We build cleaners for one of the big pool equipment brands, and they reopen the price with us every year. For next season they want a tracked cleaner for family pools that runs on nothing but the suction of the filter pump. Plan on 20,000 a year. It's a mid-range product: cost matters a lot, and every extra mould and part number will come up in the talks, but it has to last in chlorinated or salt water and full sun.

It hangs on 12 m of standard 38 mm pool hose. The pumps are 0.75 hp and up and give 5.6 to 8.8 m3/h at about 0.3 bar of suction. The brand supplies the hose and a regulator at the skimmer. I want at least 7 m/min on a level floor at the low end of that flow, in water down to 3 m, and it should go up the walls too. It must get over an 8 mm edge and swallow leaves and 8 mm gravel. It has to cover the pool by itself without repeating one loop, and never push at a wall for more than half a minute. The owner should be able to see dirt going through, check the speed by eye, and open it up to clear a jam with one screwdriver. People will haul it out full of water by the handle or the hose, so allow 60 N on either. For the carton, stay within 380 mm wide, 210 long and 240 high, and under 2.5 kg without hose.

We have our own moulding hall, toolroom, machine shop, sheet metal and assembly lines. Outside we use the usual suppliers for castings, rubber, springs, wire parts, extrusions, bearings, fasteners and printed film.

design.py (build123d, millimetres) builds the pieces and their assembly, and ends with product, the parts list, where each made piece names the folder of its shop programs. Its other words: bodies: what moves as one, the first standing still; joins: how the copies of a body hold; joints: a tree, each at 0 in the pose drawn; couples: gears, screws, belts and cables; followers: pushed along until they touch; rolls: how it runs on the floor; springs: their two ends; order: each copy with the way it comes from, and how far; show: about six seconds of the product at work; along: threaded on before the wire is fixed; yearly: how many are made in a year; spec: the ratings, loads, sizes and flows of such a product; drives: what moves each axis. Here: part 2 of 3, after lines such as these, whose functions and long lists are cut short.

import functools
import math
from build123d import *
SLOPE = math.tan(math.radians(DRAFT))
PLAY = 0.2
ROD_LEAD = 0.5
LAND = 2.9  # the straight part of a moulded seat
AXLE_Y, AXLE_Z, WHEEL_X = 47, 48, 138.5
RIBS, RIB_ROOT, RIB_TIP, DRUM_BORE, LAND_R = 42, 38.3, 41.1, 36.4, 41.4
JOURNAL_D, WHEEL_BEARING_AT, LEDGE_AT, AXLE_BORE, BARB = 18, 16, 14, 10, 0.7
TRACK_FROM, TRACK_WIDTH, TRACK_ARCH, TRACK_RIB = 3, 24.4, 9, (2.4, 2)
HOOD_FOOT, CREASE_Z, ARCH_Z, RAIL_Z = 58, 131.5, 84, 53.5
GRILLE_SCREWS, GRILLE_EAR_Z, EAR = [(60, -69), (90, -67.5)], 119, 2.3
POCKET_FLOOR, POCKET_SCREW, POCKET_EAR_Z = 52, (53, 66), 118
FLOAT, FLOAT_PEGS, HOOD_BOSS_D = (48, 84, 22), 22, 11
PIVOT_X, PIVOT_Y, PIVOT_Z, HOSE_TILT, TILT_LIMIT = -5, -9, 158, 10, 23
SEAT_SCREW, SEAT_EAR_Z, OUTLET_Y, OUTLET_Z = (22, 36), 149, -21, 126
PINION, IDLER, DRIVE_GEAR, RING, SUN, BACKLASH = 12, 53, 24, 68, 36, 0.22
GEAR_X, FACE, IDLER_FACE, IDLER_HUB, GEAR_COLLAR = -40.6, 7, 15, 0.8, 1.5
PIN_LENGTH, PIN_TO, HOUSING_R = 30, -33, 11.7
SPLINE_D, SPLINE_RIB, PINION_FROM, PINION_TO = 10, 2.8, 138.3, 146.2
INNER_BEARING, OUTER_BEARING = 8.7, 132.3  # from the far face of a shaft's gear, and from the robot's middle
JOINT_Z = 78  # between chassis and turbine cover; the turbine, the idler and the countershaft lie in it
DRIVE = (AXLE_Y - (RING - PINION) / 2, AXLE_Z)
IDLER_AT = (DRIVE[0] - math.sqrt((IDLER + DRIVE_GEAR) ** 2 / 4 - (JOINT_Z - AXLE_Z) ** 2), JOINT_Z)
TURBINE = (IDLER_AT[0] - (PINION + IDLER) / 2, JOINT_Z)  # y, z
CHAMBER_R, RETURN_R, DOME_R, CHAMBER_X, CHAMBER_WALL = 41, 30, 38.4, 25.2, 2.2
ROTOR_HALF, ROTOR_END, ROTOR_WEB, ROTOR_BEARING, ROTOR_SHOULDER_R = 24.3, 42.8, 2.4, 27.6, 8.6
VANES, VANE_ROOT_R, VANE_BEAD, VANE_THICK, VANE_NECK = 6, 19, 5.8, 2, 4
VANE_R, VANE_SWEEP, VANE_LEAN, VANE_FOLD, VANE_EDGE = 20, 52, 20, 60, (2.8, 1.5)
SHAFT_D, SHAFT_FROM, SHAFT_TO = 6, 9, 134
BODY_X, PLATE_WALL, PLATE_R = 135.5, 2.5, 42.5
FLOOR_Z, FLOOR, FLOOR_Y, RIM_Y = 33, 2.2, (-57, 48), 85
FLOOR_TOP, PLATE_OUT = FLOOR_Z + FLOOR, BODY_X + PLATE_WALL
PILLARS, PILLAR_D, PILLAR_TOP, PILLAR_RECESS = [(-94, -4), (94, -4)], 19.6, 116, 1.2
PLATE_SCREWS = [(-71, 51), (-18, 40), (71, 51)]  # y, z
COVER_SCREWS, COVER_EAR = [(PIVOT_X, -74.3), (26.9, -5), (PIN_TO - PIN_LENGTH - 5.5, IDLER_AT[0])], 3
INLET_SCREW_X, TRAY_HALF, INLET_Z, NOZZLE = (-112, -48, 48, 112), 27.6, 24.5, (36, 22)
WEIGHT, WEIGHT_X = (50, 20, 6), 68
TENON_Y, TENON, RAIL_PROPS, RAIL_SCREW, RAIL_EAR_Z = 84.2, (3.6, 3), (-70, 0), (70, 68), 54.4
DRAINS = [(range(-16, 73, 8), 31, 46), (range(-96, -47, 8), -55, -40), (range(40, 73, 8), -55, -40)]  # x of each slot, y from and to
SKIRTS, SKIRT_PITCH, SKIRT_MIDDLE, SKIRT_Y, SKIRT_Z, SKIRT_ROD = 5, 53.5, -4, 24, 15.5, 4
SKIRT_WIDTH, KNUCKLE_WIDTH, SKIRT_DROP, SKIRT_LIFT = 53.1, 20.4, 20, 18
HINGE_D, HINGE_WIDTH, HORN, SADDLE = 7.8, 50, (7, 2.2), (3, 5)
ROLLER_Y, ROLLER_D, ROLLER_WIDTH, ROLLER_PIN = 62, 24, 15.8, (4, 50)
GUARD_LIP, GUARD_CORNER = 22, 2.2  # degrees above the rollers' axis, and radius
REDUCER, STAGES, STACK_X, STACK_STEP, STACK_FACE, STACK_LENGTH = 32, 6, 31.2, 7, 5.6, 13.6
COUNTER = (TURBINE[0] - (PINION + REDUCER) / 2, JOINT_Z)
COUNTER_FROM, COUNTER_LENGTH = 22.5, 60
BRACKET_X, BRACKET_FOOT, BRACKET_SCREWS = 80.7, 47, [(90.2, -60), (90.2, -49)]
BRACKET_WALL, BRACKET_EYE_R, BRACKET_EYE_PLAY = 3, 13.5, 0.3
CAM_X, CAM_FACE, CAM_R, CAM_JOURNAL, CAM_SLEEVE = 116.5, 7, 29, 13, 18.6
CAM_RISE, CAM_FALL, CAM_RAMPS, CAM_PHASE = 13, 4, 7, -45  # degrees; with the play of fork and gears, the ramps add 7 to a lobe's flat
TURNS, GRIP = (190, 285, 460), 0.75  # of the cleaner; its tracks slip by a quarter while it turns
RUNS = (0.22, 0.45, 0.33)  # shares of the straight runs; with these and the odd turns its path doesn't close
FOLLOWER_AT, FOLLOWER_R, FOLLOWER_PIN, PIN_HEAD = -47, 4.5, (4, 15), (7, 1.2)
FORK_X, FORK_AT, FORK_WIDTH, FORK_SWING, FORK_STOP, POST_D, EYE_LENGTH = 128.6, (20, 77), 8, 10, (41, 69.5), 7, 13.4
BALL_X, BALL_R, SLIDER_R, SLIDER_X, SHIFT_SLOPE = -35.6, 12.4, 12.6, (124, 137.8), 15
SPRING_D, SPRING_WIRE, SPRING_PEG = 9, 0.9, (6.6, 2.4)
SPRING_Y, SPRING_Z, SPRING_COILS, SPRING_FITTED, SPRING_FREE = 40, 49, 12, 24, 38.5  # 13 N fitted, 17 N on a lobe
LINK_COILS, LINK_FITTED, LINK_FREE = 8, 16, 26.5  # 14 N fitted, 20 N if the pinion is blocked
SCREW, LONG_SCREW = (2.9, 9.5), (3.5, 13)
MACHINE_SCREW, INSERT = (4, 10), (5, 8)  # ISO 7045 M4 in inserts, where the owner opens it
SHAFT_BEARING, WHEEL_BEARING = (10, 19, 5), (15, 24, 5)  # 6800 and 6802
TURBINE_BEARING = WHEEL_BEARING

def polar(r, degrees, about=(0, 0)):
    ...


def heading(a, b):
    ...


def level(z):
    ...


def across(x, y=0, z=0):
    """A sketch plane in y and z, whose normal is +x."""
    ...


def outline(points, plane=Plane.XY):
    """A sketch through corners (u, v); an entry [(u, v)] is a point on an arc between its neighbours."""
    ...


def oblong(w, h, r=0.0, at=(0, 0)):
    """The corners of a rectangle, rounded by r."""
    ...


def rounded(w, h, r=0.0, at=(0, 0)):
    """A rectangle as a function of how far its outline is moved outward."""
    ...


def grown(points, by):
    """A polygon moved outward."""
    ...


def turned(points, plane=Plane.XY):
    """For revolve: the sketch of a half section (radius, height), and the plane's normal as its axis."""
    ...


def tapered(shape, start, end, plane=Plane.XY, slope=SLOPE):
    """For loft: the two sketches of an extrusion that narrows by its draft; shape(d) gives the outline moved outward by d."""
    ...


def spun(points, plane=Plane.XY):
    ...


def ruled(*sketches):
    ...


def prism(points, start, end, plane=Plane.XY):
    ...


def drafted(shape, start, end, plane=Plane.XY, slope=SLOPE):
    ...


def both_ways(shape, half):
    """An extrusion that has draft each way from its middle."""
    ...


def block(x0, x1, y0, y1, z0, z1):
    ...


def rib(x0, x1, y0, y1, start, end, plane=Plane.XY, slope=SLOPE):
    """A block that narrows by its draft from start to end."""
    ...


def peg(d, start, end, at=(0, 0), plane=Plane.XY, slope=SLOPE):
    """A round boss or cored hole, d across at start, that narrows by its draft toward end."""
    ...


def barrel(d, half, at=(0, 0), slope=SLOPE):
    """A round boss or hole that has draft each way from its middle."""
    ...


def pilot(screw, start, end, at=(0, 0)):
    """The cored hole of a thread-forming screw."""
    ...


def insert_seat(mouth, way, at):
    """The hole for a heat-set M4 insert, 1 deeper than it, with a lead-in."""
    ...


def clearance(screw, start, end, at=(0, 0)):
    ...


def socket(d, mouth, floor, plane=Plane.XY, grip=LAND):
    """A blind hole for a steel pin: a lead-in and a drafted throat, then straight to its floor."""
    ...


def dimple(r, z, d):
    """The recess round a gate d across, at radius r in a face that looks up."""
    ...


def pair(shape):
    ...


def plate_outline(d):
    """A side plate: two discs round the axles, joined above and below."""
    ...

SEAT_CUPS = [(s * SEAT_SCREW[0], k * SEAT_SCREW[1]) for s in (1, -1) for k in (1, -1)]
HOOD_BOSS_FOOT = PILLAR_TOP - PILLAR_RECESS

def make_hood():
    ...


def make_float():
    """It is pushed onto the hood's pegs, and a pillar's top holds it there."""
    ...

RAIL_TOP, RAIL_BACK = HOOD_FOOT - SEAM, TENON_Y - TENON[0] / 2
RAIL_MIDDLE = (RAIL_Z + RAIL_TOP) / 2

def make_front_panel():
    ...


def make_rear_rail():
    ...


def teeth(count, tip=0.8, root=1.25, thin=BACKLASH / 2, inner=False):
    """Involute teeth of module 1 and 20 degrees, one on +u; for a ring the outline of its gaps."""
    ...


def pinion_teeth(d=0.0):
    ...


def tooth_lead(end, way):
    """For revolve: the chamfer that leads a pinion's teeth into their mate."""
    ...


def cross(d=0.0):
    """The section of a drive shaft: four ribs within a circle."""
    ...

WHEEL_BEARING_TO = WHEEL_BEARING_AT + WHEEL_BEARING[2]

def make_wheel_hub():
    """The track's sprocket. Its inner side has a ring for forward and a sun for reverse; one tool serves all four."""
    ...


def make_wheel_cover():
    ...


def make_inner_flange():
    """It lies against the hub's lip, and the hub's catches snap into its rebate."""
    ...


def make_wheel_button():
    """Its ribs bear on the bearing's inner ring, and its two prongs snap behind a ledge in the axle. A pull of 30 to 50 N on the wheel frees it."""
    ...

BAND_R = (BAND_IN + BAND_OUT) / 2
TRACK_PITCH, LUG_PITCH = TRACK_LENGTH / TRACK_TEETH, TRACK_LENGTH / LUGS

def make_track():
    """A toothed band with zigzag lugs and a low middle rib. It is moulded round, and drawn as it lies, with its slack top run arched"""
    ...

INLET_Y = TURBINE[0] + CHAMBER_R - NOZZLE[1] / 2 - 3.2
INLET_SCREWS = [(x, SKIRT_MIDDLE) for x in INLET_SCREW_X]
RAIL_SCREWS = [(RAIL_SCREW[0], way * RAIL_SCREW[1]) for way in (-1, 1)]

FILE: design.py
SKIRT_RODS = [(SKIRT_MIDDLE + way * SKIRT_Y, SKIRT_Z) for way in (-1, 1)]
BRACKET_NEAR, BRACKET_FAR = BRACKET_SCREWS[0][1] - 5, BRACKET_SCREWS[1][1] + 5
SPRING_END = SPRING_Y + SPRING_FITTED
HOOD_SCREW_Z = HOOD_BOSS_FOOT - 2.4
CASE_X = (GEAR_X - IDLER_FACE - IDLER_HUB - PLAY, GEAR_X + IDLER_HUB + PLAY)  # the walls on each side of the idler
TUBE_X = GEAR_X - IDLER_FACE + FACE - INNER_BEARING
CAP_R, CAP_END = TURBINE_BEARING[1] / 2 + CHAMBER_WALL, ROTOR_BEARING + TURBINE_BEARING[2] + 1.8

# The bearing housing has its own axes: x along the long shaft, y toward the sun, and z that of its swing.
HOUSING = Pos(0, *DRIVE) * Rot(-SHIFT_SLOPE, 0, 0)
SHIFT = ((RING - PINION) * math.cos(math.radians(SHIFT_SLOPE)) - math.sqrt((SUN + PINION) ** 2 - ((RING - PINION) * math.sin(math.radians(SHIFT_SLOPE))) ** 2)) / 2
SWING = round(math.degrees(math.atan(SHIFT / (PINION_TO - FACE / 2 - BALL_X))), 2)
STROKE = math.radians(SWING) * (BODY_X + PLATE_WALL / 2 - BALL_X)  # in the left plate's slot


def beside_shaft(u, v=0.0):
    """The point (y, z) that lies u toward the sun from the long shaft, and v above that line."""
    return polar(v, 90 - SHIFT_SLOPE, polar(u, -SHIFT_SLOPE, DRIVE))


def slider(d=0.0, stroke=0.0):
    """The section (y, z) of the housing's outer ring, a circle with two flats, in the housing's axes; with a stroke, that of its slot."""
    r, flat = SLIDER_R + d, HOUSING_R + d
    u = math.sqrt(r * r - flat * flat)
    return [(stroke + u, -flat), [(stroke + r, 0)], (stroke + u, flat), (-u, flat), [(-r, 0)], (-u, -flat)]


def belly(t=0.0):
    """The tub as a solid, open at its ends; with t, the room in it. Its slopes stop the skirts' lift."""
    top, knee, end = RAIL_Z + 3 * t, RAIL_Z - 1, BODY_X + 20 * t
    section = [*((y, FLOOR_Z) for y in FLOOR_Y), (RIM_Y, knee), (RIM_Y, top), (-RIM_Y, top), (-RIM_Y, knee)]
    return prism(grown(section, -t), -end, end, across(0))


def chamber_plan(by):
    """The front wall stands close, and folds the returning vanes."""
    return rounded(2 * (CHAMBER_X + by), CHAMBER_R + RETURN_R + 2 * by, at=(PIVOT_X, TURBINE[0] + (CHAMBER_R - RETURN_R) / 2))


def pillar_cores():
    """The hollows of pillars and pedestals, which open downward; a screwdriver reaches the hood's two screws through them."""
    below, (y, z) = FLOOR_Z - 1, TURBINE
    wells = [hole for at in PILLARS for hole in (peg(PILLAR_D - 4.2, below, HOOD_SCREW_Z, at, slope=0.015), clearance(MACHINE_SCREW, HOOD_SCREW_Z, HOOD_BOSS_FOOT, at))]
    pocket = rib(CHAMBER_X + 2.4, CAP_END - 1.8, y - CAP_R + 1.9, y + CAP_R - 1.9, below, z - 9).cut(peg(2 * CAP_R, 0, CAP_END, TURBINE, across(0), 0))
    return wells + [peg(6.8, below, z - INSERT[1] - 3, at) for at in COVER_SCREWS] + [side.moved(Pos(PIVOT_X, 0)) for side in pair(pocket)]


def chassis_holes():
    """What opens in the floor's underside."""
    below = FLOOR_Z - 1
    inlet = drafted(rounded(NOZZLE[0] + 4.6, NOZZLE[1] + 4.6, 4, (PIVOT_X, INLET_Y)), below, FLOOR_TOP)
    window_plans = ((below, 10.4, 7.4, SPRING_END), (SPRING_Z - SPRING_PEG[1] / 2, 8.6, 6.3, SPRING_END - 0.18))
    under_spring_peg = ruled(*(outline(oblong(w, h, at=(FORK_X, end - h / 2)), level(z)) for z, w, h, end in window_plans))
    drains = [rib(x - 1.6, x + 1.6, y0, y1, below, FLOOR_TOP) for xs, y0, y1 in DRAINS for x in xs]
    under_bosses = [rib(s * (BODY_X - 13), s * (BODY_X - 3.8), y - 2.6, y + 2.6, below, z - 3.6) for y, z in PLATE_SCREWS for s in (1, -1)]
    return [inlet, under_spring_peg, *drains, *under_bosses, *(pilot(SCREW, below, FLOOR_Z + 9, at) for at in INLET_SCREWS)]


def plate_screw_holes():
    """Pilot holes, each with a counterbore that locates the side plate."""
    r, floor, step = 0.4 * LONG_SCREW[0], BODY_X - LONG_SCREW[1], BODY_X - 2.2
    section = [(0, floor), (r - 0.06, floor), (r + 0.05, step), (3.3, step), (3.3, BODY_X - 0.4), (3.7, BODY_X), (0, BODY_X)]
    return [hole for at in PLATE_SCREWS for hole in pair(spun(section, across(0, *at)))]


def shaft_seats():
    """Half in the chassis and half in the cover: for the outer rings of the turbine's 6802 bearings, and, blind, for the idler's pin and the countershaft."""
    r, near, far = TURBINE_BEARING[1] / 2 + 0.03, ROTOR_BEARING - PLAY, ROTOR_BEARING + TURBINE_BEARING[2] + PLAY
    neck, lip = ROTOR_SHOULDER_R + 0.7, r - 1.8
    seat = spun([(0, CHAMBER_X - 1), (neck, CHAMBER_X - 1), (neck, near), (r, near + 0.1), (r, far - 0.1), (lip, far), (lip, CAP_END + 1), (0, CAP_END + 1)], across(0, *TURBINE))
    pins = [peg(SHAFT_D + 0.06, start, end, at, across(0), 0)
            for start, end, at in ((PIN_TO - PIN_LENGTH - PLAY, PIN_TO + PLAY, IDLER_AT), (COUNTER_FROM - 0.1, STACK_X + 1, COUNTER))]
    return [side.moved(Pos(PIVOT_X, 0)) for side in pair(seat)] + pins


def upright(x0, x1, y0, y1, top):
    """A wall on the chassis's floor, with its sizes at the top."""
    return rib(x0, x1, y0, y1, top, FLOOR_Z, slope=-SLOPE)


def pin_rest(face, root, y):
    """A wall across a steel pin, and a fin under it."""
    way = math.copysign(1, root - face)
    return [upright(face, face + 2.2 * way, y - 5.2, y + 5.2, JOINT_Z), upright(face + way, root, y - 1.1, y + 1.1, JOINT_Z)]


def make_chassis():
    """A tub with the lower half of the turbine chamber, and a seat for every shaft of the wheel drive; they are laid in from above."""
    root, wall, (y, z) = FLOOR_Z + 1, CHAMBER_X + CHAMBER_WALL / 2, DRIVE
    chamber = drafted(chamber_plan(CHAMBER_WALL + 0.5), FLOOR_Z, JOINT_Z, slope=0.5 / (JOINT_Z - FLOOR_Z)).cut(drafted(chamber_plan(0), JOINT_Z, FLOOR_Z))
    pillars = [peg(PILLAR_D, FLOOR_Z, PILLAR_TOP, at, slope=0.015) for at in PILLARS] + [peg(11.2, FLOOR_Z, JOINT_Z, at) for at in COVER_SCREWS]
    (fx, fy), (sx, sy), _ = COVER_SCREWS
    pillars += [upright(fx - 4.4, fx + 4.4, fy + 2, TURBINE[0] - RETURN_R - 1.1, JOINT_Z), upright(PIVOT_X + wall, sx - 2, sy - 4.4, sy + 4.4, JOINT_Z)]
    pedestals = [upright(PIVOT_X + s * wall, PIVOT_X + s * CAP_END, TURBINE[0] - CAP_R, TURBINE[0] + CAP_R, JOINT_Z) for s in (1, -1)]
    pin_rests = [*pin_rest(STACK_X - 0.3, PIVOT_X + wall, COUNTER[0]), *pin_rest(CASE_X[1], PIVOT_X - wall, IDLER_AT[0]),
                 *pin_rest(CASE_X[0], COVER_SCREWS[2][0] + 4.4, IDLER_AT[0])]
    # Cradles for the right plate's tube, and for the housing's ball and its outer ring
    tube_rib = upright(TUBE_X - 4.6, TUBE_X - 2.4, y - 14, y + 14, z).cut(peg(2 * HOUSING_R, -BODY_X, 0, DRIVE, across(0), 0))
    ball = Solid.make_sphere(BALL_R + 0.08, across(BALL_X, *DRIVE))
    ball_ribs = [upright(BALL_X + s * 1.2, BALL_X + s * 3.2, y - 14.6, y + 14.6, z).cut(ball) for s in (1, -1)]
    ring_rib = rib(BODY_X - 2.4, BODY_X + 1, y - 14, y + 18, FLOOR_Z, z - 7.7) & block(0, BODY_X, -RIM_Y, RIM_Y, 0, z)
    spring_wall = rib(FORK_X - 6, FORK_X + 6, SPRING_END - 0.18, SPRING_END + 3.4, FLOOR_Z, SPRING_Z + 6)
    rail_props = [upright(x - 1, x + 1, way * (RAIL_BACK - 0.1), way * (RIM_Y - 16), RAIL_Z + 4) for way in (1, -1) for x in RAIL_PROPS]
    bracket_fence = rib(BRACKET_X + 1.5, BRACKET_X + 8, BRACKET_NEAR - 2.3, BRACKET_NEAR - 0.05, FLOOR_Z, BRACKET_FOOT + 2)
    bosses = [peg(7.2, root, top, at) for top, places in ((BRACKET_FOOT, BRACKET_SCREWS), (FLOOR_Z + 11, INLET_SCREWS), (RAIL_EAR_Z, RAIL_SCREWS)) for at in places]
    for at in PLATE_SCREWS:
        ridge = [(at[0] + 5, root), polar(4.8, 2, at), [polar(4.8, 90, at)], polar(4.8, 178, at), (at[0] - 5, root)]
        bosses += pair(prism(ridge, BODY_X - 16, BODY_X, across(0)) & rib(BODY_X - 15.2, 150, -90, 90, FLOOR_Z, 60))
    within = belly(FLOOR / 2).fuse(block(-140, 140, 1 - RIM_Y, RIM_Y - 1, RAIL_Z, 130))
    with BuildPart() as tub:
        add(belly())
        add(belly(FLOOR), mode=Mode.SUBTRACT)
        add([feature & within for feature in (chamber, *pillars, *pedestals, *pin_rests, tube_rib, *ball_ribs, ring_rib, spring_wall, *rail_props, bracket_fence, *bosses)])
        # Grooves that clear the drive gears and the housing's outer ring
        add(rib(TUBE_X - 1.5, GEAR_X + 1, y - 6, y + 6, FLOOR_TOP, FLOOR_TOP - 1, slope=0.2), mode=Mode.SUBTRACT)
        add(prism(slider(0.35, STROKE), SLIDER_X[0] - 1, PLATE_OUT, across(0)).moved(HOUSING), mode=Mode.SUBTRACT)
        add(pillar_cores() + chassis_holes() + plate_screw_holes() + shaft_seats(), mode=Mode.SUBTRACT)
        # The peg that centres the spring
        loft(tapered(rounded(SPRING_PEG[0], 6, at=(FORK_X, SPRING_END - 2)), SPRING_Z - SPRING_PEG[1] / 2, SPRING_Z + SPRING_PEG[1] / 2), ruled=True)
        # Recesses for the hood's bosses, seats for the cover's inserts, and pilot holes
        add([*(peg(HOOD_BOSS_D - 0.3, PILLAR_TOP, HOOD_BOSS_FOOT, at, slope=0.1) for at in PILLARS), *(insert_seat(JOINT_Z, -1, at) for at in COVER_SCREWS),
             *(pilot(SCREW, top, top - 8.8, at) for top, places in ((BRACKET_FOOT, BRACKET_SCREWS), (RAIL_EAR_Z, RAIL_SCREWS)) for at in places)], mode=Mode.SUBTRACT)
    return tub.part


def cover_body(t):
    """The dome over the turbine, which closes in toward the front, and its outlet; t is 0 for the water's side."""
    y, z = TURBINE
    centre, r, aft, top = (y - RETURN_R + DOME_R, z), DOME_R + t, y + CHAMBER_R + t, OUTLET_Z + (0 if t else 1)
    knee = math.degrees(math.acos((OUTLET_Y - 0.15 - t - centre[0]) / r))
    shape = [(aft, z), (aft - SLOPE * (top - z), top), (OUTLET_Y - t, top), polar(r, knee, centre), [polar(r, 130, centre)], polar(r, 180, centre)]
    return prism(shape, -40, 40, across(PIVOT_X)) & rib(PIVOT_X - CHAMBER_X - t, PIVOT_X + CHAMBER_X + t, -99, 50, z, top)


def gear_case(t):
    """The hood over the idler and the turbine's pinion; t is 0 for its inside."""
    big, small = IDLER / 2 + 2.5 + t, PINION / 2 + 4.4 + t
    turn = math.degrees(math.acos((small - big) / math.dist(TURBINE, IDLER_AT)))
    shape = [polar(big, 0, IDLER_AT), [polar(big, 60, IDLER_AT)], polar(big, turn, IDLER_AT), polar(small, turn, TURBINE), [polar(small, 150, TURBINE)], polar(small, 180, TURBINE)]
    return prism(shape, -BODY_X, 0, across(0)) & rib(CASE_X[0] - t, CASE_X[1] + t, -99, 50, JOINT_Z, OUTLET_Z)


def cover_holes():
    return [cover_body(0), gear_case(0), *shaft_seats(), *(clearance(MACHINE_SCREW, JOINT_Z, JOINT_Z + COVER_EAR, at) for at in COVER_SCREWS)]


def make_turbine_cover():
    """It closes the chamber and the seats of turbine, idler and countershaft; the turbine's bearings locate it."""
    z = JOINT_Z
    caps = [(2 * CAP_R, PIVOT_X - CAP_END, PIVOT_X + CAP_END, TURBINE), (10.4, COVER_SCREWS[2][0] + 4.2, PIVOT_X, IDLER_AT), (10.4, PIVOT_X, STACK_X - 0.1, COUNTER)]
    with BuildPart() as cover:
        add([cover_body(CHAMBER_WALL), gear_case(CHAMBER_WALL)])
        for at in COVER_SCREWS:
            loft(tapered(rounded(13, 13, 3, at), z, z + COVER_EAR), ruled=True)
        # Half bosses over the bearings and the pins; the countershaft's also keeps the first reduction gear in place
        add([peg(size, start, end, at, across(0), 0) & rib(start, end, -99, 50, z, z + size) for size, start, end, at in caps])
        # A finger that keeps the housing's ball in its cradle
        add([rib(BALL_X - 3, BALL_X + 2.4, DRIVE[0] - 1.6, DRIVE[0] + 1.6, z, end) for end in (z + 10, AXLE_Z + BALL_R + 0.15)])
        add(cover_holes(), mode=Mode.SUBTRACT)
    return cover.part


TRAY_END = BODY_X - 0.25
SADDLES = [(k - SKIRTS / 2) * SKIRT_PITCH for k in range(SKIRTS + 1)]
CAPS = SADDLES[1], SADDLES[-2]  # these bear on the rods from above, the others from below


def nozzle(*steps):
    """The nozzle's sections, each a height and an offset from its throat."""
    return [outline(rounded(*NOZZLE, 2, (PIVOT_X, INLET_Y))(d), level(z)) for z, d in steps]


def inlet_mouth():
    """The nozzle's bore, the wells of the inlet's screws, and the ways to the hood's."""
    wells = [hole for at in INLET_SCREWS for hole in (peg(6.6, INLET_Z, FLOOR_Z - 2, at), clearance(SCREW, INLET_Z, FLOOR_Z, at))]
    return [ruled(*nozzle((INLET_Z, 2), (INLET_Z + 4, 0.12), (FLOOR_TOP, 0))), *wells, *(peg(PILLAR_D - 5, INLET_Z, FLOOR_Z, at) for at in PILLARS)]


def tray(t=0.0):
    return rounded(2 * (TRAY_END - t), 2 * (TRAY_HALF - t), at=(0, SKIRT_MIDDLE))


def rod_slot(x, y, z, mouth):
    """A slot across a saddle, from a skirt rod up or down to its mouth."""
    r, way, slope = SKIRT_ROD / 2 + 0.1, math.copysign(1, mouth - z), 0.055
    wide = r + slope * abs(mouth - z)
    shape = [(y - wide, mouth), (y - r, z), [(y, z - way * r)], (y + r, z), (y + wide, mouth)]
    return prism(shape, x - 4, x + 4, across(0)) & rib(x - 3.2, x + 3.2, y - 9, y + 9, mouth, z - way * 3, slope=slope)


def saddle_slots():
    """Open upward, through the tray, which floods and drains by them."""
    return [rod_slot(x, y, z, FLOOR_Z + 1) for y, z in SKIRT_RODS for x in SADDLES if x not in CAPS]


def make_inlet():
    """A tray with the nozzle that aims the water at the vanes. It carries the weights and both rows of skirts."""
    (_, width, thick), (saddle, r) = WEIGHT, SADDLE
    low, high = INLET_Z + 1, FLOOR_Z - 0.5
    with BuildPart() as inlet:
        loft(tapered(tray(), FLOOR_Z, INLET_Z), ruled=True)
        for way, (y, z) in zip((-1, 1), SKIRT_RODS):
            # A wall that closes the gap over the skirts' hinges, and stops their horns
            add(rib(0.2 - TRAY_END, TRAY_END - 0.2, y + way * (HORN[1] / 2 - 0.05), SKIRT_MIDDLE + way * (TRAY_HALF - 0.2), INLET_Z, z + HINGE_D / 2 + 0.3))
            # A saddle for the rod on each side of every skirt
            arm = [(y + way * (r + 0.2), FLOOR_Z), (y + way * r, z), [(y, z - r)], polar(r, 270 - way * 60, (y, z)), (y - way * 11, INLET_Z), (y - way * 11, FLOOR_Z)]
            add([prism(arm, x - saddle, x + saddle, across(0)) & rib(x - saddle / 2, x + saddle / 2, -50, 50, FLOOR_Z, z - r - 1) for x in SADDLES])
            add([rod_slot(x, y, z, z - r - 1) for x in CAPS], mode=Mode.SUBTRACT)
        add(saddle_slots(), mode=Mode.SUBTRACT)
        loft(tapered(tray(2.2), FLOOR_Z, FLOOR_Z - thick - 0.3), ruled=True, mode=Mode.SUBTRACT)
        loft(nozzle((low, 3.5), (INLET_Z + 5, 2.2), (FLOOR_TOP, 2)), ruled=True)
        # A rib on each side of each weight, the screws' cups, and sleeves under the pillars
        with Locations((0, SKIRT_MIDDLE)), GridLocations(2 * WEIGHT_X, 0, 2, 1):
            add([rib(s * (width / 2 + PLAY), s * (width / 2 + 1.8), 1 - TRAY_HALF, TRAY_HALF - 1, low, high) for s in (1, -1)])
        add([peg(10.4, low, FLOOR_Z, at) for at in INLET_SCREWS] + [peg(PILLAR_D - 1, low, FLOOR_Z, at) for at in PILLARS])
        add(inlet_mouth(), mode=Mode.SUBTRACT)
    return inlet.part


def make_weight():
    with BuildPart() as weight:
        Box(*WEIGHT)
    return weight.part


# ---------------------------------------------------------------- side plates

SHAFT_SEAT_R = SHAFT_BEARING[1] / 2 - 0.03  # for the outer ring of a 6800 bearing
POST_END = FORK_X - EYE_LENGTH / 2 - PLAY


def funnel(shape, lead):
    """A hole through the left plate, with a lead-in on the inner side."""
    return ruled(*(outline(shape(d), across(x)) for x, d in ((BODY_X, lead), (BODY_X + lead, 0.02), (PLATE_OUT, 0))))


def mortises():
    return [funnel(rounded(TENON[0] + PLAY, TENON[1] + PLAY, at=(way * TENON_Y, RAIL_MIDDLE)), 0.9) for way in (1, -1)]


def housing_slot():
    """Its flats take the teeth's force, and its ends set the depth of both meshes."""
    return funnel(lambda d: slider(d + 0.08, STROKE), 0.7).moved(HOUSING)


def side_plate():
    """What both side plates share, drawn on the left."""
    seat, ledge, end = WHEEL_X + WHEEL_BEARING_AT, WHEEL_X + LEDGE_AT, WHEEL_X + WHEEL_BEARING_TO - 0.1
    journal, r, bore = JOURNAL_D / 2, WHEEL_BEARING[0] / 2 - 0.04, AXLE_BORE / 2
    with BuildPart() as plate:
        extrude(outline(plate_outline(0), across(BODY_X)), PLATE_WALL)
        for y in (-AXLE_Y, AXLE_Y):
            # A hollow stub axle: thrust collar, journal and the sliding seat of a 6802 bearing; the button snaps behind its ledge
            revolve(*turned([(0, PLATE_OUT), (journal + 1.5, PLATE_OUT), (journal + 1.4, WHEEL_X + 0.8), (journal + 0.05, WHEEL_X + 0.8), (journal - 0.12, seat),
                             (r, seat), (r, seat + LAND), (r - 0.1, end - 0.5), (r - 0.5, end), (0, end)], across(0, y, AXLE_Z)))
            revolve(*turned([(0, BODY_X), (6.7, BODY_X), (6.4, ledge), (bore, ledge), (bore + 0.12, end - 0.6), (bore + 0.55, end), (0, end)], across(0, y, AXLE_Z)),
                    mode=Mode.SUBTRACT)
            # A pad on the rim, on which the hood's arch rests
            add(prism(plate_outline(0.3), BODY_X, PLATE_OUT, across(0)) & block(BODY_X, PLATE_OUT, y - 4, y + 4, ARCH_Z, 99))
        # Spigots with countersunk holes
        for at in PLATE_SCREWS:
            add(peg(6.44, BODY_X, BODY_X - 2, at, across(0)))
            revolve(*turned([(0, BODY_X - 2), (1.95, BODY_X - 2), (1.95, PLATE_OUT - 1.6), (3.55, PLATE_OUT), (0, PLATE_OUT)], across(0, *at)), mode=Mode.SUBTRACT)
        add(mortises(), mode=Mode.SUBTRACT)
    return plate.part

def tube_core():
    """The hollow of the right plate's tube, which opens outward and begins with a bearing seat."""
    r, shoulder = SHAFT_SEAT_R, TUBE_X - SHAFT_BEARING[2]
    return spun([(0, -PLATE_OUT), (r + 0.4, -PLATE_OUT), (r + 0.06, 0.6 - PLATE_OUT), (r, -OUTER_BEARING - LAND), (r, -OUTER_BEARING),
                 (8.7, -OUTER_BEARING), (7.9, shoulder), (0, shoulder)], across(0, *DRIVE))


def make_side_plate_right():
    """Its tube carries the short shaft's bearings, and its far end lies in the chassis's cradle."""
    seat, shoulder = SHAFT_SEAT_R, TUBE_X - SHAFT_BEARING[2]
    with BuildPart() as plate:
        add(side_plate())
        mirror(about=Plane.YZ, mode=Mode.REPLACE)
        add(peg(2 * HOUSING_R + 1.4, -BODY_X, TUBE_X, DRIVE, across(0)))
        add(tube_core(), mode=Mode.SUBTRACT)
        # The inner bearing's seat
        revolve(*turned([(0, shoulder), (seat, shoulder), (seat, shoulder + LAND), (seat + 0.06, TUBE_X - 0.5), (seat + 0.4, TUBE_X), (0, TUBE_X)], across(0, *DRIVE)),
                mode=Mode.SUBTRACT)
    return plate.part


def make_side_plate_left():
    """Its slot guides and stops the bearing housing; one post carries the cam and the turbine shaft, and one the shift fork."""
    stop, end, journal = CAM_X + CAM_FACE + PLAY, CAM_X - 4, CAM_JOURNAL / 2
    with BuildPart() as plate:
        add(side_plate())
        add(housing_slot(), mode=Mode.SUBTRACT)
        revolve(*turned([(0, BODY_X), (7.35, BODY_X), (7.2, stop), (journal, stop), (journal - 0.12, end + 0.6), (journal - 0.7, end), (0, end)], across(0, *TURBINE)))
        add([peg(8.8, PLATE_OUT, SHAFT_TO + 1.8, TURBINE, across(0)), socket(SHAFT_D + 0.08, end, SHAFT_TO + 0.3, across(0, *TURBINE))], mode=Mode.SUBTRACT)
        # The fork's post, and a peg that it hangs against while the plate is fitted
        add([peg(POST_D + 0.1, BODY_X, POST_END, FORK_AT, across(0)), peg(4, BODY_X, FORK_X, FORK_STOP, across(0))])
        add(pilot(LONG_SCREW, POST_END, BODY_X).moved(across(0, *FORK_AT).location), mode=Mode.SUBTRACT)
    return plate.part


# ---------------------------------------------------------------- skirts

ROLLER_AT = (ROLLER_Y - SKIRT_Y, ROLLER_D / 2 - SKIRT_Z)  # outward and up from the hinge
SKIRT_ROD_LENGTH = 2 * BODY_X - 0.6  # the side plates keep it in its saddles


def strip(points, thick):
    """The outline of a strip along a bent line, as a function of its offset."""
    def shape(d):
        ways = [heading(a, b) for a, b in zip(points, points[1:])]
        turns = [((p + q) / 2, math.cos(math.radians(p - q) / 2)) for p, q in zip(ways[:1] + ways, ways + ways[-1:])]
        line = [polar(-d, ways[0], points[0]), *points[1:-1], polar(d, ways[-1], points[-1])]
        left, right = ([polar(s * (thick / 2 + d) / c, w + 90, p) for p, (w, c) in zip(line, turns)] for s in (1, -1))
        return left + right[::-1]
    return shape


def roller_guard(d):
    outer, inner = ROLLER_D / 2 - 0.8 + d, ROLLER_D / 2 - 2.9 - d
    out, back = ([polar(r, a, ROLLER_AT) for a in (208 - 6 * d, 290, 360 + GUARD_LIP + 6 * d)] for r in (outer, inner))
    return [out[0], [out[1]], out[2], back[2], [back[1]], back[0]]


def make_skirt():
    """A flap that slopes down to its rollers and seals with them; its middle carries their knuckle, and a guard that wraps round it."""
    flap, knuckle, hinge, (reach, thick) = SKIRT_WIDTH / 2, KNUCKLE_WIDTH / 2, HINGE_WIDTH / 2, HORN
    foot = polar(ROLLER_D / 2 + 1.3, 211, ROLLER_AT)
    cowl = [(0.64 * foot[0], 0.64 * foot[1]), *(polar(9.4, a, ROLLER_AT) for a in (112, 90, 68, 46)), polar(3.5, 25, ROLLER_AT)]
    lip = Plane((*ROLLER_AT, 0), (*polar(1, GUARD_LIP + 90), 0), (*polar(1, GUARD_LIP), 0))
    centre = (-GUARD_CORNER, knuckle - GUARD_CORNER)
    corner = prism([(1, knuckle + 1), polar(GUARD_CORNER, 10, centre), [polar(GUARD_CORNER, 45, centre)], polar(GUARD_CORNER + 0.2, 90, centre)], 7.5, ROLLER_D, lip)

    def gusset(d):
        return [ROLLER_AT, polar(9.8, 215, ROLLER_AT), [polar(9.8, 290, ROLLER_AT)], polar(9.8, 350 + GUARD_LIP + 6 * d, ROLLER_AT)]

    with BuildPart() as skirt:
        # The flap, notched for the saddles, and its hinge
        add(both_ways(strip([(0, 0), foot], 2.4), flap))
        add([peg(2 * SADDLE[1] + 1.2, side * flap, side * hinge) for side in (1, -1)], mode=Mode.SUBTRACT)
        add(barrel(HINGE_D, hinge))
        # A horn that stops its fall against the inlet's wall
        add(both_ways(strip([(0, 0), polar(reach, 90 + SKIRT_DROP)], thick), hinge))
        # The knuckle, with its guard, cowl, web and middle rib
        add([barrel(9.4, knuckle, ROLLER_AT), both_ways(roller_guard, knuckle).cut(corner, corner.mirror(Plane.XY))])
        add([both_ways(strip(cowl, 2.2), knuckle), both_ways(strip([polar(-1, heading((0, 0), foot), foot), ROLLER_AT], 2), knuckle), both_ways(gusset, 1)])
        add([barrel(SKIRT_ROD + 0.25, hinge, slope=-SLOPE), barrel(ROLLER_PIN[0] + 0.25, knuckle, ROLLER_AT, -SLOPE)], mode=Mode.SUBTRACT)
    return skirt.part


def make_roller():
    r, floor, mouth = ROLLER_D / 2, ROLLER_WIDTH - 1.2, 7
    with BuildPart() as roller:
        revolve(*turned([(0, 0), (r, 0), (r - 0.15, ROLLER_WIDTH), (0, ROLLER_WIDTH)]))
        fillet(roller.edges().filter_by(GeomType.CIRCLE).sort_by(Axis.Z)[-1], 1.5)
        # Cored round a short hub that grips the pin
        revolve(*turned([(0, 0), (r - 2, 0), (r - 2.3, ROLLER_WIDTH - 2), (4.4, ROLLER_WIDTH - 2), (4.2, mouth), (0, mouth)]), mode=Mode.SUBTRACT)
        add(socket(ROLLER_PIN[0] - 0.06, mouth, floor, grip=floor - mouth - 0.6), mode=Mode.SUBTRACT)
    return roller.part


def steel_rod(d, length, lead=ROD_LEAD):
    with BuildPart() as rod:
        Cylinder(d / 2, length, align=(Align.CENTER, Align.CENTER, Align.MIN))
        chamfer(rod.edges().filter_by(GeomType.CIRCLE), lead)
    return rod.part


def make_roller_pin():
    """Both ends are knurled, and pressed into the rollers."""
    return steel_rod(*ROLLER_PIN)


def make_skirt_rod():
    return steel_rod(SKIRT_ROD, SKIRT_ROD_LENGTH)


# ---------------------------------------------------------------- turbine

RUNNING_D, DRILL_POINT = SHAFT_D + PLAY, 118
GROOVES = [360 * k / VANES for k in range(VANES)]
GROOVE_R, GROOVE_LIP, DRUM_SKIN = VANE_BEAD / 2 + PLAY, 1.6, 2


def rotor_drum(d):
    """The drum's section, with a keyhole for each vane. Its front lip stops the open vane; the folded one lies on the flat behind it."""
    r, w, points = GROOVE_R - d, VANE_THICK / 2 + 0.05 - d, []
    half = math.degrees(math.asin(w / r))
    for a in GROOVES:
        centre, opened, folded = polar(VANE_ROOT_R, a), a - VANE_LEAN, a - VANE_LEAN - VANE_FOLD
        aft, fore = polar(r, folded - half, centre), polar(r, opened + half, centre)
        lip = polar(GROOVE_LIP + 2.2 * d, opened, fore)
        points += [polar(GROOVE_LIP + 1.5 * d, folded, aft), aft, [polar(r, a + 130, centre)], fore, lip, polar(2 + 2.5 * d, opened + 100, lip)]
    return points


def rotor_hollow(d):
    """The room within the drum's wall, which bulges round each groove."""
    return [p for a in GROOVES for centre, r in [(polar(VANE_ROOT_R, a), GROOVE_R + DRUM_SKIN - d)]
            for p in (polar(r, a - 120 + 20 * d, centre), [polar(r, a + 180, centre)], polar(r, a + 101 - 20 * d, centre))]


BORE_FLOOR = SHAFT_FROM - PIVOT_X - 0.3  # of the hole in the left neck, which carries the end of the turbine shaft


def rotor_cores():
    """The hollows of the right and the left neck; they meet behind the shaft's end."""
    return [peg(RUNNING_D + 0.6, -ROTOR_END, BORE_FLOOR - 2), peg(RUNNING_D - 0.5, ROTOR_END, BORE_FLOOR - 2)]


def make_turbine_hub():
    """A grooved drum on a web, with the seat of a 6802 bearing and a pinion at each end."""
    r, seat, cheek = TURBINE_BEARING[0] / 2 + 0.03, ROTOR_BEARING + LAND, ROTOR_BEARING + TURBINE_BEARING[2] + 0.8
    bore = RUNNING_D / 2
    point = BORE_FLOOR - bore / math.tan(math.radians(DRILL_POINT / 2))
    with BuildPart() as hub:
        loft(tapered(rotor_drum, 0, ROTOR_HALF), ruled=True)
        loft(tapered(rotor_hollow, ROTOR_HALF, ROTOR_WEB / 2), ruled=True, mode=Mode.SUBTRACT)
        # The neck, with ribs that stop the bearing's inner ring
        revolve(*turned([(0, 0), (r + 0.3, 0), (r, ROTOR_BEARING), (r, seat), (r - 0.06, cheek - 0.5), (r - 0.4, cheek), (0, cheek)]))
        with PolarLocations(0, VANES):
            add(rib(r - 1, ROTOR_SHOULDER_R, -0.7, 0.7, ROTOR_BEARING, 0, slope=-SLOPE))
        loft(tapered(lambda d: pinion_teeth(d + 0.07), cheek, ROTOR_END), ruled=True)
        revolve(*tooth_lead(ROTOR_END, 1), mode=Mode.SUBTRACT)
        mirror(about=Plane.XY)
        # Both necks are cored, and the left one is drilled
        add(rotor_cores(), mode=Mode.SUBTRACT)
        revolve(*turned([(0, point), (bore, BORE_FLOOR), (bore, ROTOR_END - 0.4), (bore + 0.4, ROTOR_END), (0, ROTOR_END)]), mode=Mode.SUBTRACT)
    return hub.part


def make_vane():
    """A curved blade, with a hollow round edge for the groove and an elliptical free edge."""
    centre = (VANE_NECK, -VANE_R)
    tip = polar(VANE_R, 90 - VANE_SWEEP, centre)

    def blade(d):
        w = VANE_THICK / 2 + d
        out, back = ([polar(VANE_R + s * w, 90 - a, centre) for a in (0, VANE_SWEEP / 2, VANE_SWEEP)] for s in (1, -1))
        return [(0, w), out[0], [out[1]], out[2], back[2], [back[1]], back[0], (0, -w)]

    with BuildPart() as vane:
        add([both_ways(blade, ROTOR_HALF), barrel(VANE_BEAD, ROTOR_HALF)])
        for z in (-ROTOR_HALF, 0, ROTOR_HALF):
            with BuildSketch(Plane((*tip, z))):
                Ellipse(*(r - 1.8 * SLOPE * abs(z) for r in VANE_EDGE), rotation=-VANE_SWEEP)
        loft(ruled=True)
        add(barrel(VANE_BEAD - 3.4, ROTOR_HALF, slope=-SLOPE), mode=Mode.SUBTRACT)
    return vane.part


def make_turbine_shaft():
    """It lies between the hub and the left plate, and carries only reduction gears and the cam."""
    return steel_rod(SHAFT_D, SHAFT_TO - SHAFT_FROM)


# ---------------------------------------------------------------- wheel drive

LONG_FROM, SHORT_FROM = GEAR_X - FACE, -(GEAR_X - IDLER_FACE + FACE)  # the far face of each shaft's gear, from the robot's middle
IDLER_GATE = (4.45, IDLER_FACE / 2 + IDLER_HUB, 1.8)  # radius, height and size


def running_bore(start, end):
    r = RUNNING_D / 2
    return turned([(0, start), (r + 0.3, start), (r, start + 0.3), (r, end - 0.3), (r + 0.3, end), (0, end)])


def annulus(inner, outer, start, end):
    """A ring-shaped hollow that narrows from start to end."""
    lean = 0.03 * abs(end - start)
    return turned([(inner, start), (outer, start), (outer - lean, end), (inner + lean, end)])


def make_idler():
    """One wide gear takes the drive from the turbine to both shafts. Its teeth are thinned, since the left shaft's gear swings a little."""
    half, hub, rim = IDLER_FACE / 2, 5.6, IDLER / 2 - 3.8
    with BuildPart() as gear:
        extrude(outline(teeth(IDLER, root=1.4, thin=0.2)), half, both=True)
        for side in (1, -1):
            revolve(*annulus(hub, rim, side * half, side * 1.2), mode=Mode.SUBTRACT)
        add(barrel(2 * hub, half + IDLER_HUB))
        with PolarLocations((hub + rim) / 2, 6):
            add(both_ways(rounded(rim - hub + 2, 1.6), half - 1))
        revolve(*running_bore(-half - IDLER_HUB, half + IDLER_HUB), mode=Mode.SUBTRACT)
        add(dimple(*IDLER_GATE), mode=Mode.SUBTRACT)
    return gear.part


def make_drive_gear():
    """It is pressed onto the cross of a drive shaft."""
    top, web = FACE + GEAR_COLLAR, FACE - 2
    with BuildPart() as gear:
        extrude(outline(teeth(DRIVE_GEAR, 1)), FACE)
        add(peg(SPLINE_D + 2.8, FACE, top))
        loft([outline(cross(-0.04)), outline(cross(0.05), level(top))], ruled=True, mode=Mode.SUBTRACT)
        add(peg(DRIVE_GEAR - 6.2, 0, web).cut(drafted(lambda d: cross(1.6 + d), web, 0, slope=0.02)), mode=Mode.SUBTRACT)
    return gear.part


def drive_shaft(start):
    """A ribbed shaft along z, from its gear to its pinion."""
    width, outer, pinion, end = SHAFT_BEARING[2], OUTER_BEARING - start, PINION_FROM - start, PINION_TO - start
    collar, count = outer + width, round((outer - INNER_BEARING) / 16)
    seats = [bearing + z for bearing in (INNER_BEARING, outer) for z in (1, width - 1)]
    stiffeners = [INNER_BEARING + (collar - INNER_BEARING) * k / count for k in range(1, count)]
    with BuildPart() as shaft:
        extrude(outline(cross()), collar)
        # Discs: two under each 6800 bearing, and a row between them
        for heights, r in ((seats, SPLINE_D / 2 + 0.03), (stiffeners, SPLINE_D / 2 - 0.05)):
            with Locations(*((0, 0, z) for z in heights)):
                add(spun([(0, -0.95), (r, -0.8), (r, 0.8), (0, 0.95)]))
        revolve(*turned([(0, collar - 0.15), (6.4, collar), (6.4, pinion), (0, pinion)]))
        extrude(outline(pinion_teeth(), level(pinion)), end - pinion)
        revolve(*tooth_lead(end, 1), mode=Mode.SUBTRACT)
        add(peg(5.4, end, pinion + 0.5), mode=Mode.SUBTRACT)
    return shaft.part


def make_long_shaft():
    return drive_shaft(LONG_FROM)


def make_short_shaft():
    return drive_shaft(SHORT_FROM)


# ---------------------------------------------------------------- steering

CAM_FROM = STACK_X + (STAGES - 1) * STACK_STEP + STACK_FACE + 0.6  # the mouth of its splined socket
SOCKET = STACK_LENGTH - STACK_FACE - 0.4
FOLLOWER = polar(CAM_R + FOLLOWER_R + 0.3, FOLLOWER_AT, TURBINE)  # in a dwell the roller hangs clear
# A lobe swings the fork further than the housing can go. Most of that is lost in play and give, and the link spring takes up the rest.
CAM_LIFT = round(math.dist(polar(math.dist(FORK_AT, FOLLOWER), heading(FORK_AT, FOLLOWER) + FORK_SWING, FORK_AT), TURBINE) - FOLLOWER_R - CAM_R, 1)
PIN_FROM = CAM_X - PLAY  # the underside of the follower pin's head
# How far the cleaner turns for one degree of the cam, with the right track going forward and the left one back; a track moves as its band's middle line
YAW = GRIP * (REDUCER / PINION) ** STAGES * PINION / DRIVE_GEAR * (PINION / RING + PINION / SUN) * BAND_R / (2 * (WHEEL_X + TRACK_FROM) + TRACK_WIDTH)
HOUSING_ENDS = (LONG_FROM + INNER_BEARING, SLIDER_X[1])
BALL_END = BALL_X + 5.2
FOLLOWER_GATE = (3.1, CAM_FACE / 2, 1.2)  # radius, height and size


def make_reduction_gear():
    with BuildPart() as gear:
        extrude(outline(teeth(REDUCER)), STACK_FACE)
        extrude(outline(pinion_teeth(), level(STACK_FACE)), STACK_LENGTH - STACK_FACE)
        revolve(*tooth_lead(STACK_LENGTH, 1), mode=Mode.SUBTRACT)
        revolve(*running_bore(0, STACK_LENGTH), mode=Mode.SUBTRACT)
        revolve(*annulus(5.2, REDUCER / 2 - 3.4, 0, STACK_FACE - 2.2), mode=Mode.SUBTRACT)
    return gear.part


def cam_outline(d=0.0):
    """Three lobes for the three turns, between three unequal dwells. Counted this way round, each lobe's cliff comes first: the roller drops off it."""
    flats = [round(turn / YAW - CAM_RAMPS, 1) for turn in TURNS]
    low, middle, high = (CAM_R + d + k * CAM_LIFT / 2 for k in range(3))
    dwells, spread = 360 - sum(flats) - len(flats) * (CAM_FALL + CAM_RISE), math.degrees(d / CAM_R)
    at, points = CAM_PHASE, []
    for flat, share in zip(flats, RUNS):
        crest, foot = at + CAM_FALL, at + CAM_FALL + flat + CAM_RISE
        points += [polar(low, at - spread), polar(high, crest - spread), [polar(high, crest + flat / 2)], polar(high, crest + flat + spread),
                   [polar(middle, foot - CAM_RISE / 2 + spread)], polar(low, foot + spread), [polar(low, foot + share * dwells / 2)]]
        at = foot + share * dwells
    return points


def cam_pockets(wall):
    """The dish within the cam's rim, and a hollow in each lobe."""
    end, corners = CAM_X + CAM_FACE - CAM_FROM, cam_outline()
    floor, reach = end - CAM_FACE + wall, CAM_R + CAM_LIFT - wall
    margin = math.degrees(wall / reach)
    pockets = [peg(2 * (CAM_R - wall), end, floor)]
    for first, last in zip(corners[1::7], corners[3::7]):
        a = heading((0, 0), first)
        b = a + (heading((0, 0), last) - a) % 360

        def hollow(d):
            near, far = a + margin - 3 * d, b - margin + 3 * d
            return [polar(CAM_R - 2 * wall, near), polar(reach + d, near), [polar(reach + d, (a + b) / 2)], polar(reach + d, far), polar(CAM_R - 2 * wall, far + CAM_RISE)]

        pockets.append(drafted(hollow, end, floor))
    return pockets


def make_cam():
    """A lobed dish on a sleeve, whose socket takes the pinion of the last reduction gear."""
    disc, end = CAM_X - CAM_FROM, CAM_X + CAM_FACE - CAM_FROM
    with BuildPart() as cam:
        loft(tapered(lambda d: cam_outline(d + 0.03), end, disc), ruled=True)
        add(peg(CAM_SLEEVE, disc, 0))
        add([pocket.cut(peg(CAM_JOURNAL + 4.8, disc, end + 1)) for pocket in cam_pockets(2.4)], mode=Mode.SUBTRACT)
        add(peg(CAM_JOURNAL + 0.3, end, SOCKET + 3), mode=Mode.SUBTRACT)
        extrude(outline(pinion_teeth(0.08)), SOCKET, mode=Mode.SUBTRACT)
        revolve(*running_bore(SOCKET, SOCKET + 3), mode=Mode.SUBTRACT)
    return cam.part


def housing_bores():
    """The seats of two 6800 bearings, and the shaft's way through each ring."""
    r, bores = SHAFT_SEAT_R, []
    for mouth, floor, end in ((HOUSING_ENDS[0], HOUSING_ENDS[0] + SHAFT_BEARING[2], BALL_END), (HOUSING_ENDS[1], OUTER_BEARING, SLIDER_X[0])):
        way = math.copysign(1, floor - mouth)
        bores.append(spun([(0, mouth), (r + 0.4, mouth), (r + 0.06, mouth + way * 0.5), (r, floor - way * LAND), (r, floor), (8.7, floor), (8.6, end), (0, end)], across(0)))
    return bores


def make_bearing_housing():
    """It carries the long shaft. The ring beside that shaft's gear is a ball, on which it swings; the other slides in the left plate."""
    first, (near, far), beam = HOUSING_ENDS[0], SLIDER_X, SPLINE_D / 2 + 2.4
    edge, last = math.sqrt(BALL_R ** 2 - (BALL_X - first) ** 2), 2 * BALL_X - first
    with BuildPart() as housing:
        revolve(*turned([(0, first), (edge, first), [(BALL_R, BALL_X)], (edge, last), (HOUSING_R - PLAY, last + 0.3), (HOUSING_R - PLAY, BALL_END - PLAY), (0, BALL_END)], across(0)))
        ring = ruled(*(outline(slider(d), across(x)) for x, d in ((near, 0), (far - 0.5, 0), (far, -0.4))))
        add(ring & both_ways(rounded(2 * (far - near), 4 * SLIDER_R, at=(far, 0)), SLIDER_R))
        # A T-beam joins the rings
        add([both_ways(rounded(near - BALL_END + 2, 2.6, at=((near + BALL_END) / 2, beam + 2.3)), 5.5),
             both_ways(rounded(near - BALL_END - 4, 7, at=((near + BALL_END) / 2, beam + 5.5)), 1.3)])
        # The link spring's seat and peg
        add(both_ways(rounded(SPRING_D + 0.2, 2.4, at=(FORK_X, 1.2 - SLIDER_R)), SPRING_D / 2))
        extrude(outline(oblong(SPRING_PEG[0], 5, at=(FORK_X, -SLIDER_R - 1))), SPRING_PEG[1] / 2, both=True)
        add(housing_bores(), mode=Mode.SUBTRACT)
    return housing.part


def fork_outline(d=0.0):
    """(y, z), from the hook behind the housing, past the follower spring's seat, the eye and the roller, to the link spring's seat."""
    (y, z), seat = FORK_AT, -SLIDER_R - LINK_FITTED
    return grown([beside_shaft(SLIDER_R, -3), (SPRING_Y, SPRING_Z - 6.5), (SPRING_Y, SPRING_Z + 9), (y + 5, z + 3), (y - 3, z + 5), (FOLLOWER[0], z - 10.5),
                  beside_shaft(seat - 8.4, -6.5), beside_shaft(seat, -6.5), beside_shaft(seat, 6), (y + 4, z - 13), beside_shaft(SLIDER_R, 8)], d)


def make_shift_fork():
    """A lever astride the housing. The follower spring pulls the housing forward by the fork's hook; the cam pushes it back only through the link spring."""
    half, pin, floor = FORK_WIDTH / 2, FOLLOWER_PIN[0], PIN_FROM + FOLLOWER_PIN[1] - FORK_X
    thrust, seat = CAM_X + CAM_FACE + PLAY - FORK_X, -SLIDER_R - LINK_FITTED
    with BuildPart() as fork:
        add(both_ways(fork_outline, half))
        add([drafted(lambda d: fork_outline(d - 2.2), side * half, side * 1.2) for side in (1, -1)], mode=Mode.SUBTRACT)
        add([barrel(POST_D + 5.4, EYE_LENGTH / 2, FORK_AT), peg(8.2, 0, thrust, FOLLOWER), peg(8.2, 0, half + 0.6, FOLLOWER)])
        # A peg for each spring
        for ends in (((SPRING_Y - 1, SPRING_Z), (SPRING_Y + 3.5, SPRING_Z)), (beside_shaft(seat - 1), beside_shaft(seat + 3.5))):
            add(both_ways(strip(ends, SPRING_PEG[1]), SPRING_PEG[0] / 2))
        # The pin is pressed down to its hole's floor
        add([barrel(POST_D + 0.25, EYE_LENGTH / 2, FORK_AT, -SLOPE), socket(pin - 0.06, thrust, floor, Plane((*FOLLOWER, 0)), floor - thrust - 0.6)], mode=Mode.SUBTRACT)
    return fork.part


def make_follower_roller():
    with BuildPart() as roller:
        Cylinder(FOLLOWER_R, CAM_FACE)
        chamfer(roller.edges().filter_by(GeomType.CIRCLE), 0.4)
        add(barrel(2 * FOLLOWER_R, CAM_FACE / 2), mode=Mode.INTERSECT)
        add([barrel(FOLLOWER_PIN[0] + PLAY, CAM_FACE / 2, slope=-SLOPE), dimple(*FOLLOWER_GATE)], mode=Mode.SUBTRACT)
    return roller.part


def make_follower_pin():
    """Its tip is knurled, and pressed into the fork."""
    (d, length), (head, high) = FOLLOWER_PIN, PIN_HEAD
    with BuildPart() as pin:
        Cylinder(d / 2, length, align=(Align.CENTER, Align.CENTER, Align.MAX))
        Cylinder(head / 2, high, align=(Align.CENTER, Align.CENTER, Align.MIN))
        rims = pin.edges().filter_by(GeomType.CIRCLE).sort_by(Axis.Z)
        chamfer([rims[0], rims[-1]], ROD_LEAD)
    return pin.part


def bracket_holes():
    return [clearance(SCREW, BRACKET_FOOT - 1, BRACKET_FOOT + 3, at) for at in BRACKET_SCREWS]


def bracket_eye():
    """The bore in which the cam's sleeve runs, with the sleeve's draft and a lead-in."""
    face = BRACKET_X + BRACKET_WALL
    near, far = ((CAM_SLEEVE + BRACKET_EYE_PLAY) / 2 - SLOPE * (CAM_X - x) for x in (BRACKET_X, face - ROD_LEAD))
    return spun([(0, BRACKET_X), (near, BRACKET_X), (far, face - ROD_LEAD), (far + ROD_LEAD, face), (0, face)], across(0, *TURBINE))


def make_shaft_bracket():
    """It holds the outer end of the countershaft, and its boss closes the stack of gears. Its eye round the cam's sleeve keeps the two shafts from spreading."""
    face, near, far = BRACKET_X + BRACKET_WALL, BRACKET_NEAR, BRACKET_FAR
    stop = STACK_X + (STAGES - 2) * STACK_STEP + STACK_LENGTH + 2 * PLAY

    def cheek(d):
        eye, cap = BRACKET_EYE_R + d, 6.5 + d
        return [(near - d, BRACKET_FOOT), (far + d, BRACKET_FOOT), polar(eye, -37, TURBINE), [polar(eye, 35, TURBINE)], polar(eye, 108, TURBINE),
                polar(cap, 108, COUNTER), [polar(cap, 145, COUNTER)], polar(cap, 185, COUNTER)]

    with BuildPart() as bracket:
        loft(tapered(cheek, face, BRACKET_X, across(0), 0.02), ruled=True)
        add(peg(11, BRACKET_X, stop, COUNTER, across(0)))
        add(rib(near, far, BRACKET_FOOT - 0.06, BRACKET_FOOT + 2.6, face, BRACKET_SCREWS[0][0] + 5, across(0)))
        add([socket(SHAFT_D + 0.1, stop, COUNTER_FROM + COUNTER_LENGTH + 0.1, across(0, *COUNTER)), bracket_eye(), *bracket_holes()], mode=Mode.SUBTRACT)
    return bracket.part


def make_follower_spring():
    return make_ring(SPRING_D - 2 * SPRING_WIRE, SPRING_D, SPRING_FITTED)


def make_link_spring():
    """It gives way while the pinion meets the sun tip on tip, or a stone blocks it, and so spares the reduction gears."""
    return make_ring(SPRING_D - 2 * SPRING_WIRE, SPRING_D, LINK_FITTED)


# ---------------------------------------------------------------- bought parts

def make_screw(size):
    d, length = size
    head, high = 0.95 * d, 0.83 * d
    with BuildPart() as screw:
        revolve(*turned([(0, -length), (0.1 * d, -length), (d / 2, 0.8 * d - length), (d / 2, 0), (head, 0), (head, 0.58 * high), (0.65 * head, high), (0, high)]))
    return screw.part


def make_flush_screw():
    d, length = LONG_SCREW
    with BuildPart() as screw:
        revolve(*turned([(0, -length), (0.1 * d, -length), (d / 2, 0.8 * d - length), (d / 2, -1.8), (3.45, -0.1), (0, -0.1)]))
        with BuildSketch():
            Rectangle(3.6, 0.8)
            Rectangle(0.8, 3.6)
        extrude(amount=-1.5, mode=Mode.SUBTRACT)
    return screw.part


def make_machine_screw():
    d, length = MACHINE_SCREW
    with BuildPart() as screw:
        revolve(*turned([(0, -length), (d / 2 - 0.45, -length), (d / 2, 0.5 - length), (d / 2, 0), (d, 0), (d, 1.4), (2.45, 3.1), (0, 3.1)]))
        with BuildSketch(level(3.1)):
            Rectangle(4.2, 0.9)
            Rectangle(0.9, 4.2)
        extrude(amount=-1.8, mode=Mode.SUBTRACT)
    return screw.part


def make_insert():
    with BuildPart() as insert:
        with BuildSketch():
            Circle(INSERT[0] / 2)
            Circle(MACHINE_SCREW[0] / 2, mode=Mode.SUBTRACT)
        extrude(amount=-INSERT[1])
    return insert.part


def make_ring(bore, outside, width):
    with BuildPart() as ring:
        with BuildSketch():
            Circle(outside / 2)
            Circle(bore / 2, mode=Mode.SUBTRACT)
        extrude(amount=width)
    return ring.part


def make_bearing(size):
    """The inner ring, and the outer ring with its balls."""
    bore, outside, width = size
    return make_ring(bore, bore + 2.9, width), make_ring(bore + 3, outside, width)


# ---------------------------------------------------------------- places

def meshed(count, at, mate_count, mate_at, mate_turn):
    """How far a gear is turned so that its teeth lie in its mate's gaps."""
    line = heading(mate_at, at)
    return line + 180 + 180 / count - (mate_turn - line) * mate_count / count


def on_axis(x, at, turn=0.0, way=1):
    """A piece whose own z runs across the robot from x, toward +x or -x, through the point (y, z)."""
    return across(x, *at).location * Rot(0, 0, turn) * Rot(0 if way > 0 else 180, 0, 0)


def wheel_place(side, y):
    return Plane((side * WHEEL_X, y, AXLE_Z), (0, side, 0), (side, 0, 0)).location


def skirt_place(way, k):
    return Plane(((k - SKIRTS // 2) * SKIRT_PITCH, SKIRT_MIDDLE + way * SKIRT_Y, SKIRT_Z), (0, way, 0), (way, 0, 0)).location


WHEEL_TURN = (0.5 - AXLE_Y / TRACK_PITCH % 1) * 360 / RIBS  # of the rear wheels, so that their ribs lie between the tracks' teeth
SHAFT_TURN = WHEEL_TURN * RING / PINION
SUN_TURN = meshed(SUN, (AXLE_Y, AXLE_Z), PINION, beside_shaft(SHIFT), SHAFT_TURN) - WHEEL_TURN
IDLER_TURN = meshed(IDLER, IDLER_AT, DRIVE_GEAR, DRIVE, SHAFT_TURN)
TURBINE_TURN = meshed(PINION, TURBINE, IDLER, IDLER_AT, IDLER_TURN) % (360 / PINION)
STACK = [(TURBINE, TURBINE_TURN)]
for k in range(STAGES):
    shaft_at = TURBINE if k % 2 else COUNTER
    STACK.append((shaft_at, meshed(REDUCER, shaft_at, PINION, *STACK[-1])))
STACK = STACK[1:]
CAM_TURN = STACK[-1][1] % (360 / PINION)

CORNERS = [("right front", -1, -AXLE_Y), ("right rear", -1, AXLE_Y), ("left front", 1, -AXLE_Y), ("left rear", 1, AXLE_Y)]
WHEELS = [wheel_place(side, y) * Rot(0, 0, side * math.copysign(1, y) * WHEEL_TURN) for _, side, y in CORNERS]
SKIRT_ROW = [(way, k) for way in (-1, 1) for k in range(SKIRTS)]
SKIRT_PLACES = [skirt_place(*s) for s in SKIRT_ROW]
PIVOT = Pos(PIVOT_X, PIVOT_Y, PIVOT_Z)
HOSE = PIVOT * Rot(-HOSE_TILT, 0, 0)
ROTOR = on_axis(PIVOT_X, TURBINE, TURBINE_TURN)
VANE_RESTS, VANE_LEAST = [60, 60, 60, 47, 0, 18], [0, 0, 26.5, 47, 0, 0]  # how far each is folded in still water, and how far the wall keeps it folded
VANE_PLACES = [ROTOR * Rot(0, 0, a) * Pos(VANE_ROOT_R, 0) * Rot(0, 0, -VANE_LEAN - rest) for a, rest in zip(GROOVES, VANE_RESTS)]
SHAFT_BEARINGS = [on_axis(way * x, DRIVE, 0, way) for way, start in ((-1, SHORT_FROM), (1, LONG_FROM)) for x in (start + INNER_BEARING, OUTER_BEARING)]
TURBINE_BEARINGS = [on_axis(PIVOT_X + way * ROTOR_BEARING, TURBINE, 0, way) for way in (-1, 1)]
SHORT_SHAFT, LONG_SHAFT = on_axis(-SHORT_FROM, DRIVE, SHAFT_TURN, -1), on_axis(LONG_FROM, DRIVE, SHAFT_TURN)
LINK_ENDS = [(FORK_X, *beside_shaft(-SLIDER_R - length)) for length in (LINK_FITTED, 0)]
UPWARD = Rot(180, 0, 0)
TRIM_SCREWS = ([Pos(PIVOT_X + x, PIVOT_Y + y, SEAT_EAR_Z - 2) for x, y in SEAT_CUPS] + [Pos(s * x, y, GRILLE_EAR_Z - EAR) for s in (1, -1) for x, y in GRILLE_SCREWS]
               + [Pos(s * POCKET_SCREW[0], POCKET_SCREW[1], POCKET_EAR_Z - EAR) for s in (1, -1)])

if __name__ == "__main__":
    screw, long_screw, flush_screw, machine_screw, insert = make_screw(SCREW), make_screw(LONG_SCREW), make_flush_screw(), make_machine_screw(), make_insert()
    shaft_inner, shaft_outer = make_bearing(SHAFT_BEARING)
    wheel_inner, wheel_outer = make_bearing(WHEEL_BEARING)
    turbine_inner, turbine_outer = make_bearing(TURBINE_BEARING)
    hub, cover, flange, button, track = make_wheel_hub(), make_wheel_cover(), make_inner_flange(), make_wheel_button(), make_track()
    skirt, roller, roller_pin, skirt_rod = make_skirt(), make_roller(), make_roller_pin(), make_skirt_rod()
    vane, drive_gear, reduction_gear = make_vane(), make_drive_gear(), make_reduction_gear()
    weight, float_ = make_weight(), make_float()
    assembly = Compound(children=[
        Location() * make_chassis(),  # Chassis-1
        Location() * make_side_plate_right(),  # Right side plate-1
        Location() * make_side_plate_left(),  # Left side plate-1
        Location() * make_front_panel(),  # Front panel-1
        Location() * make_rear_rail(),  # Rear rail-1
        Location() * make_hood(),  # Hood-1
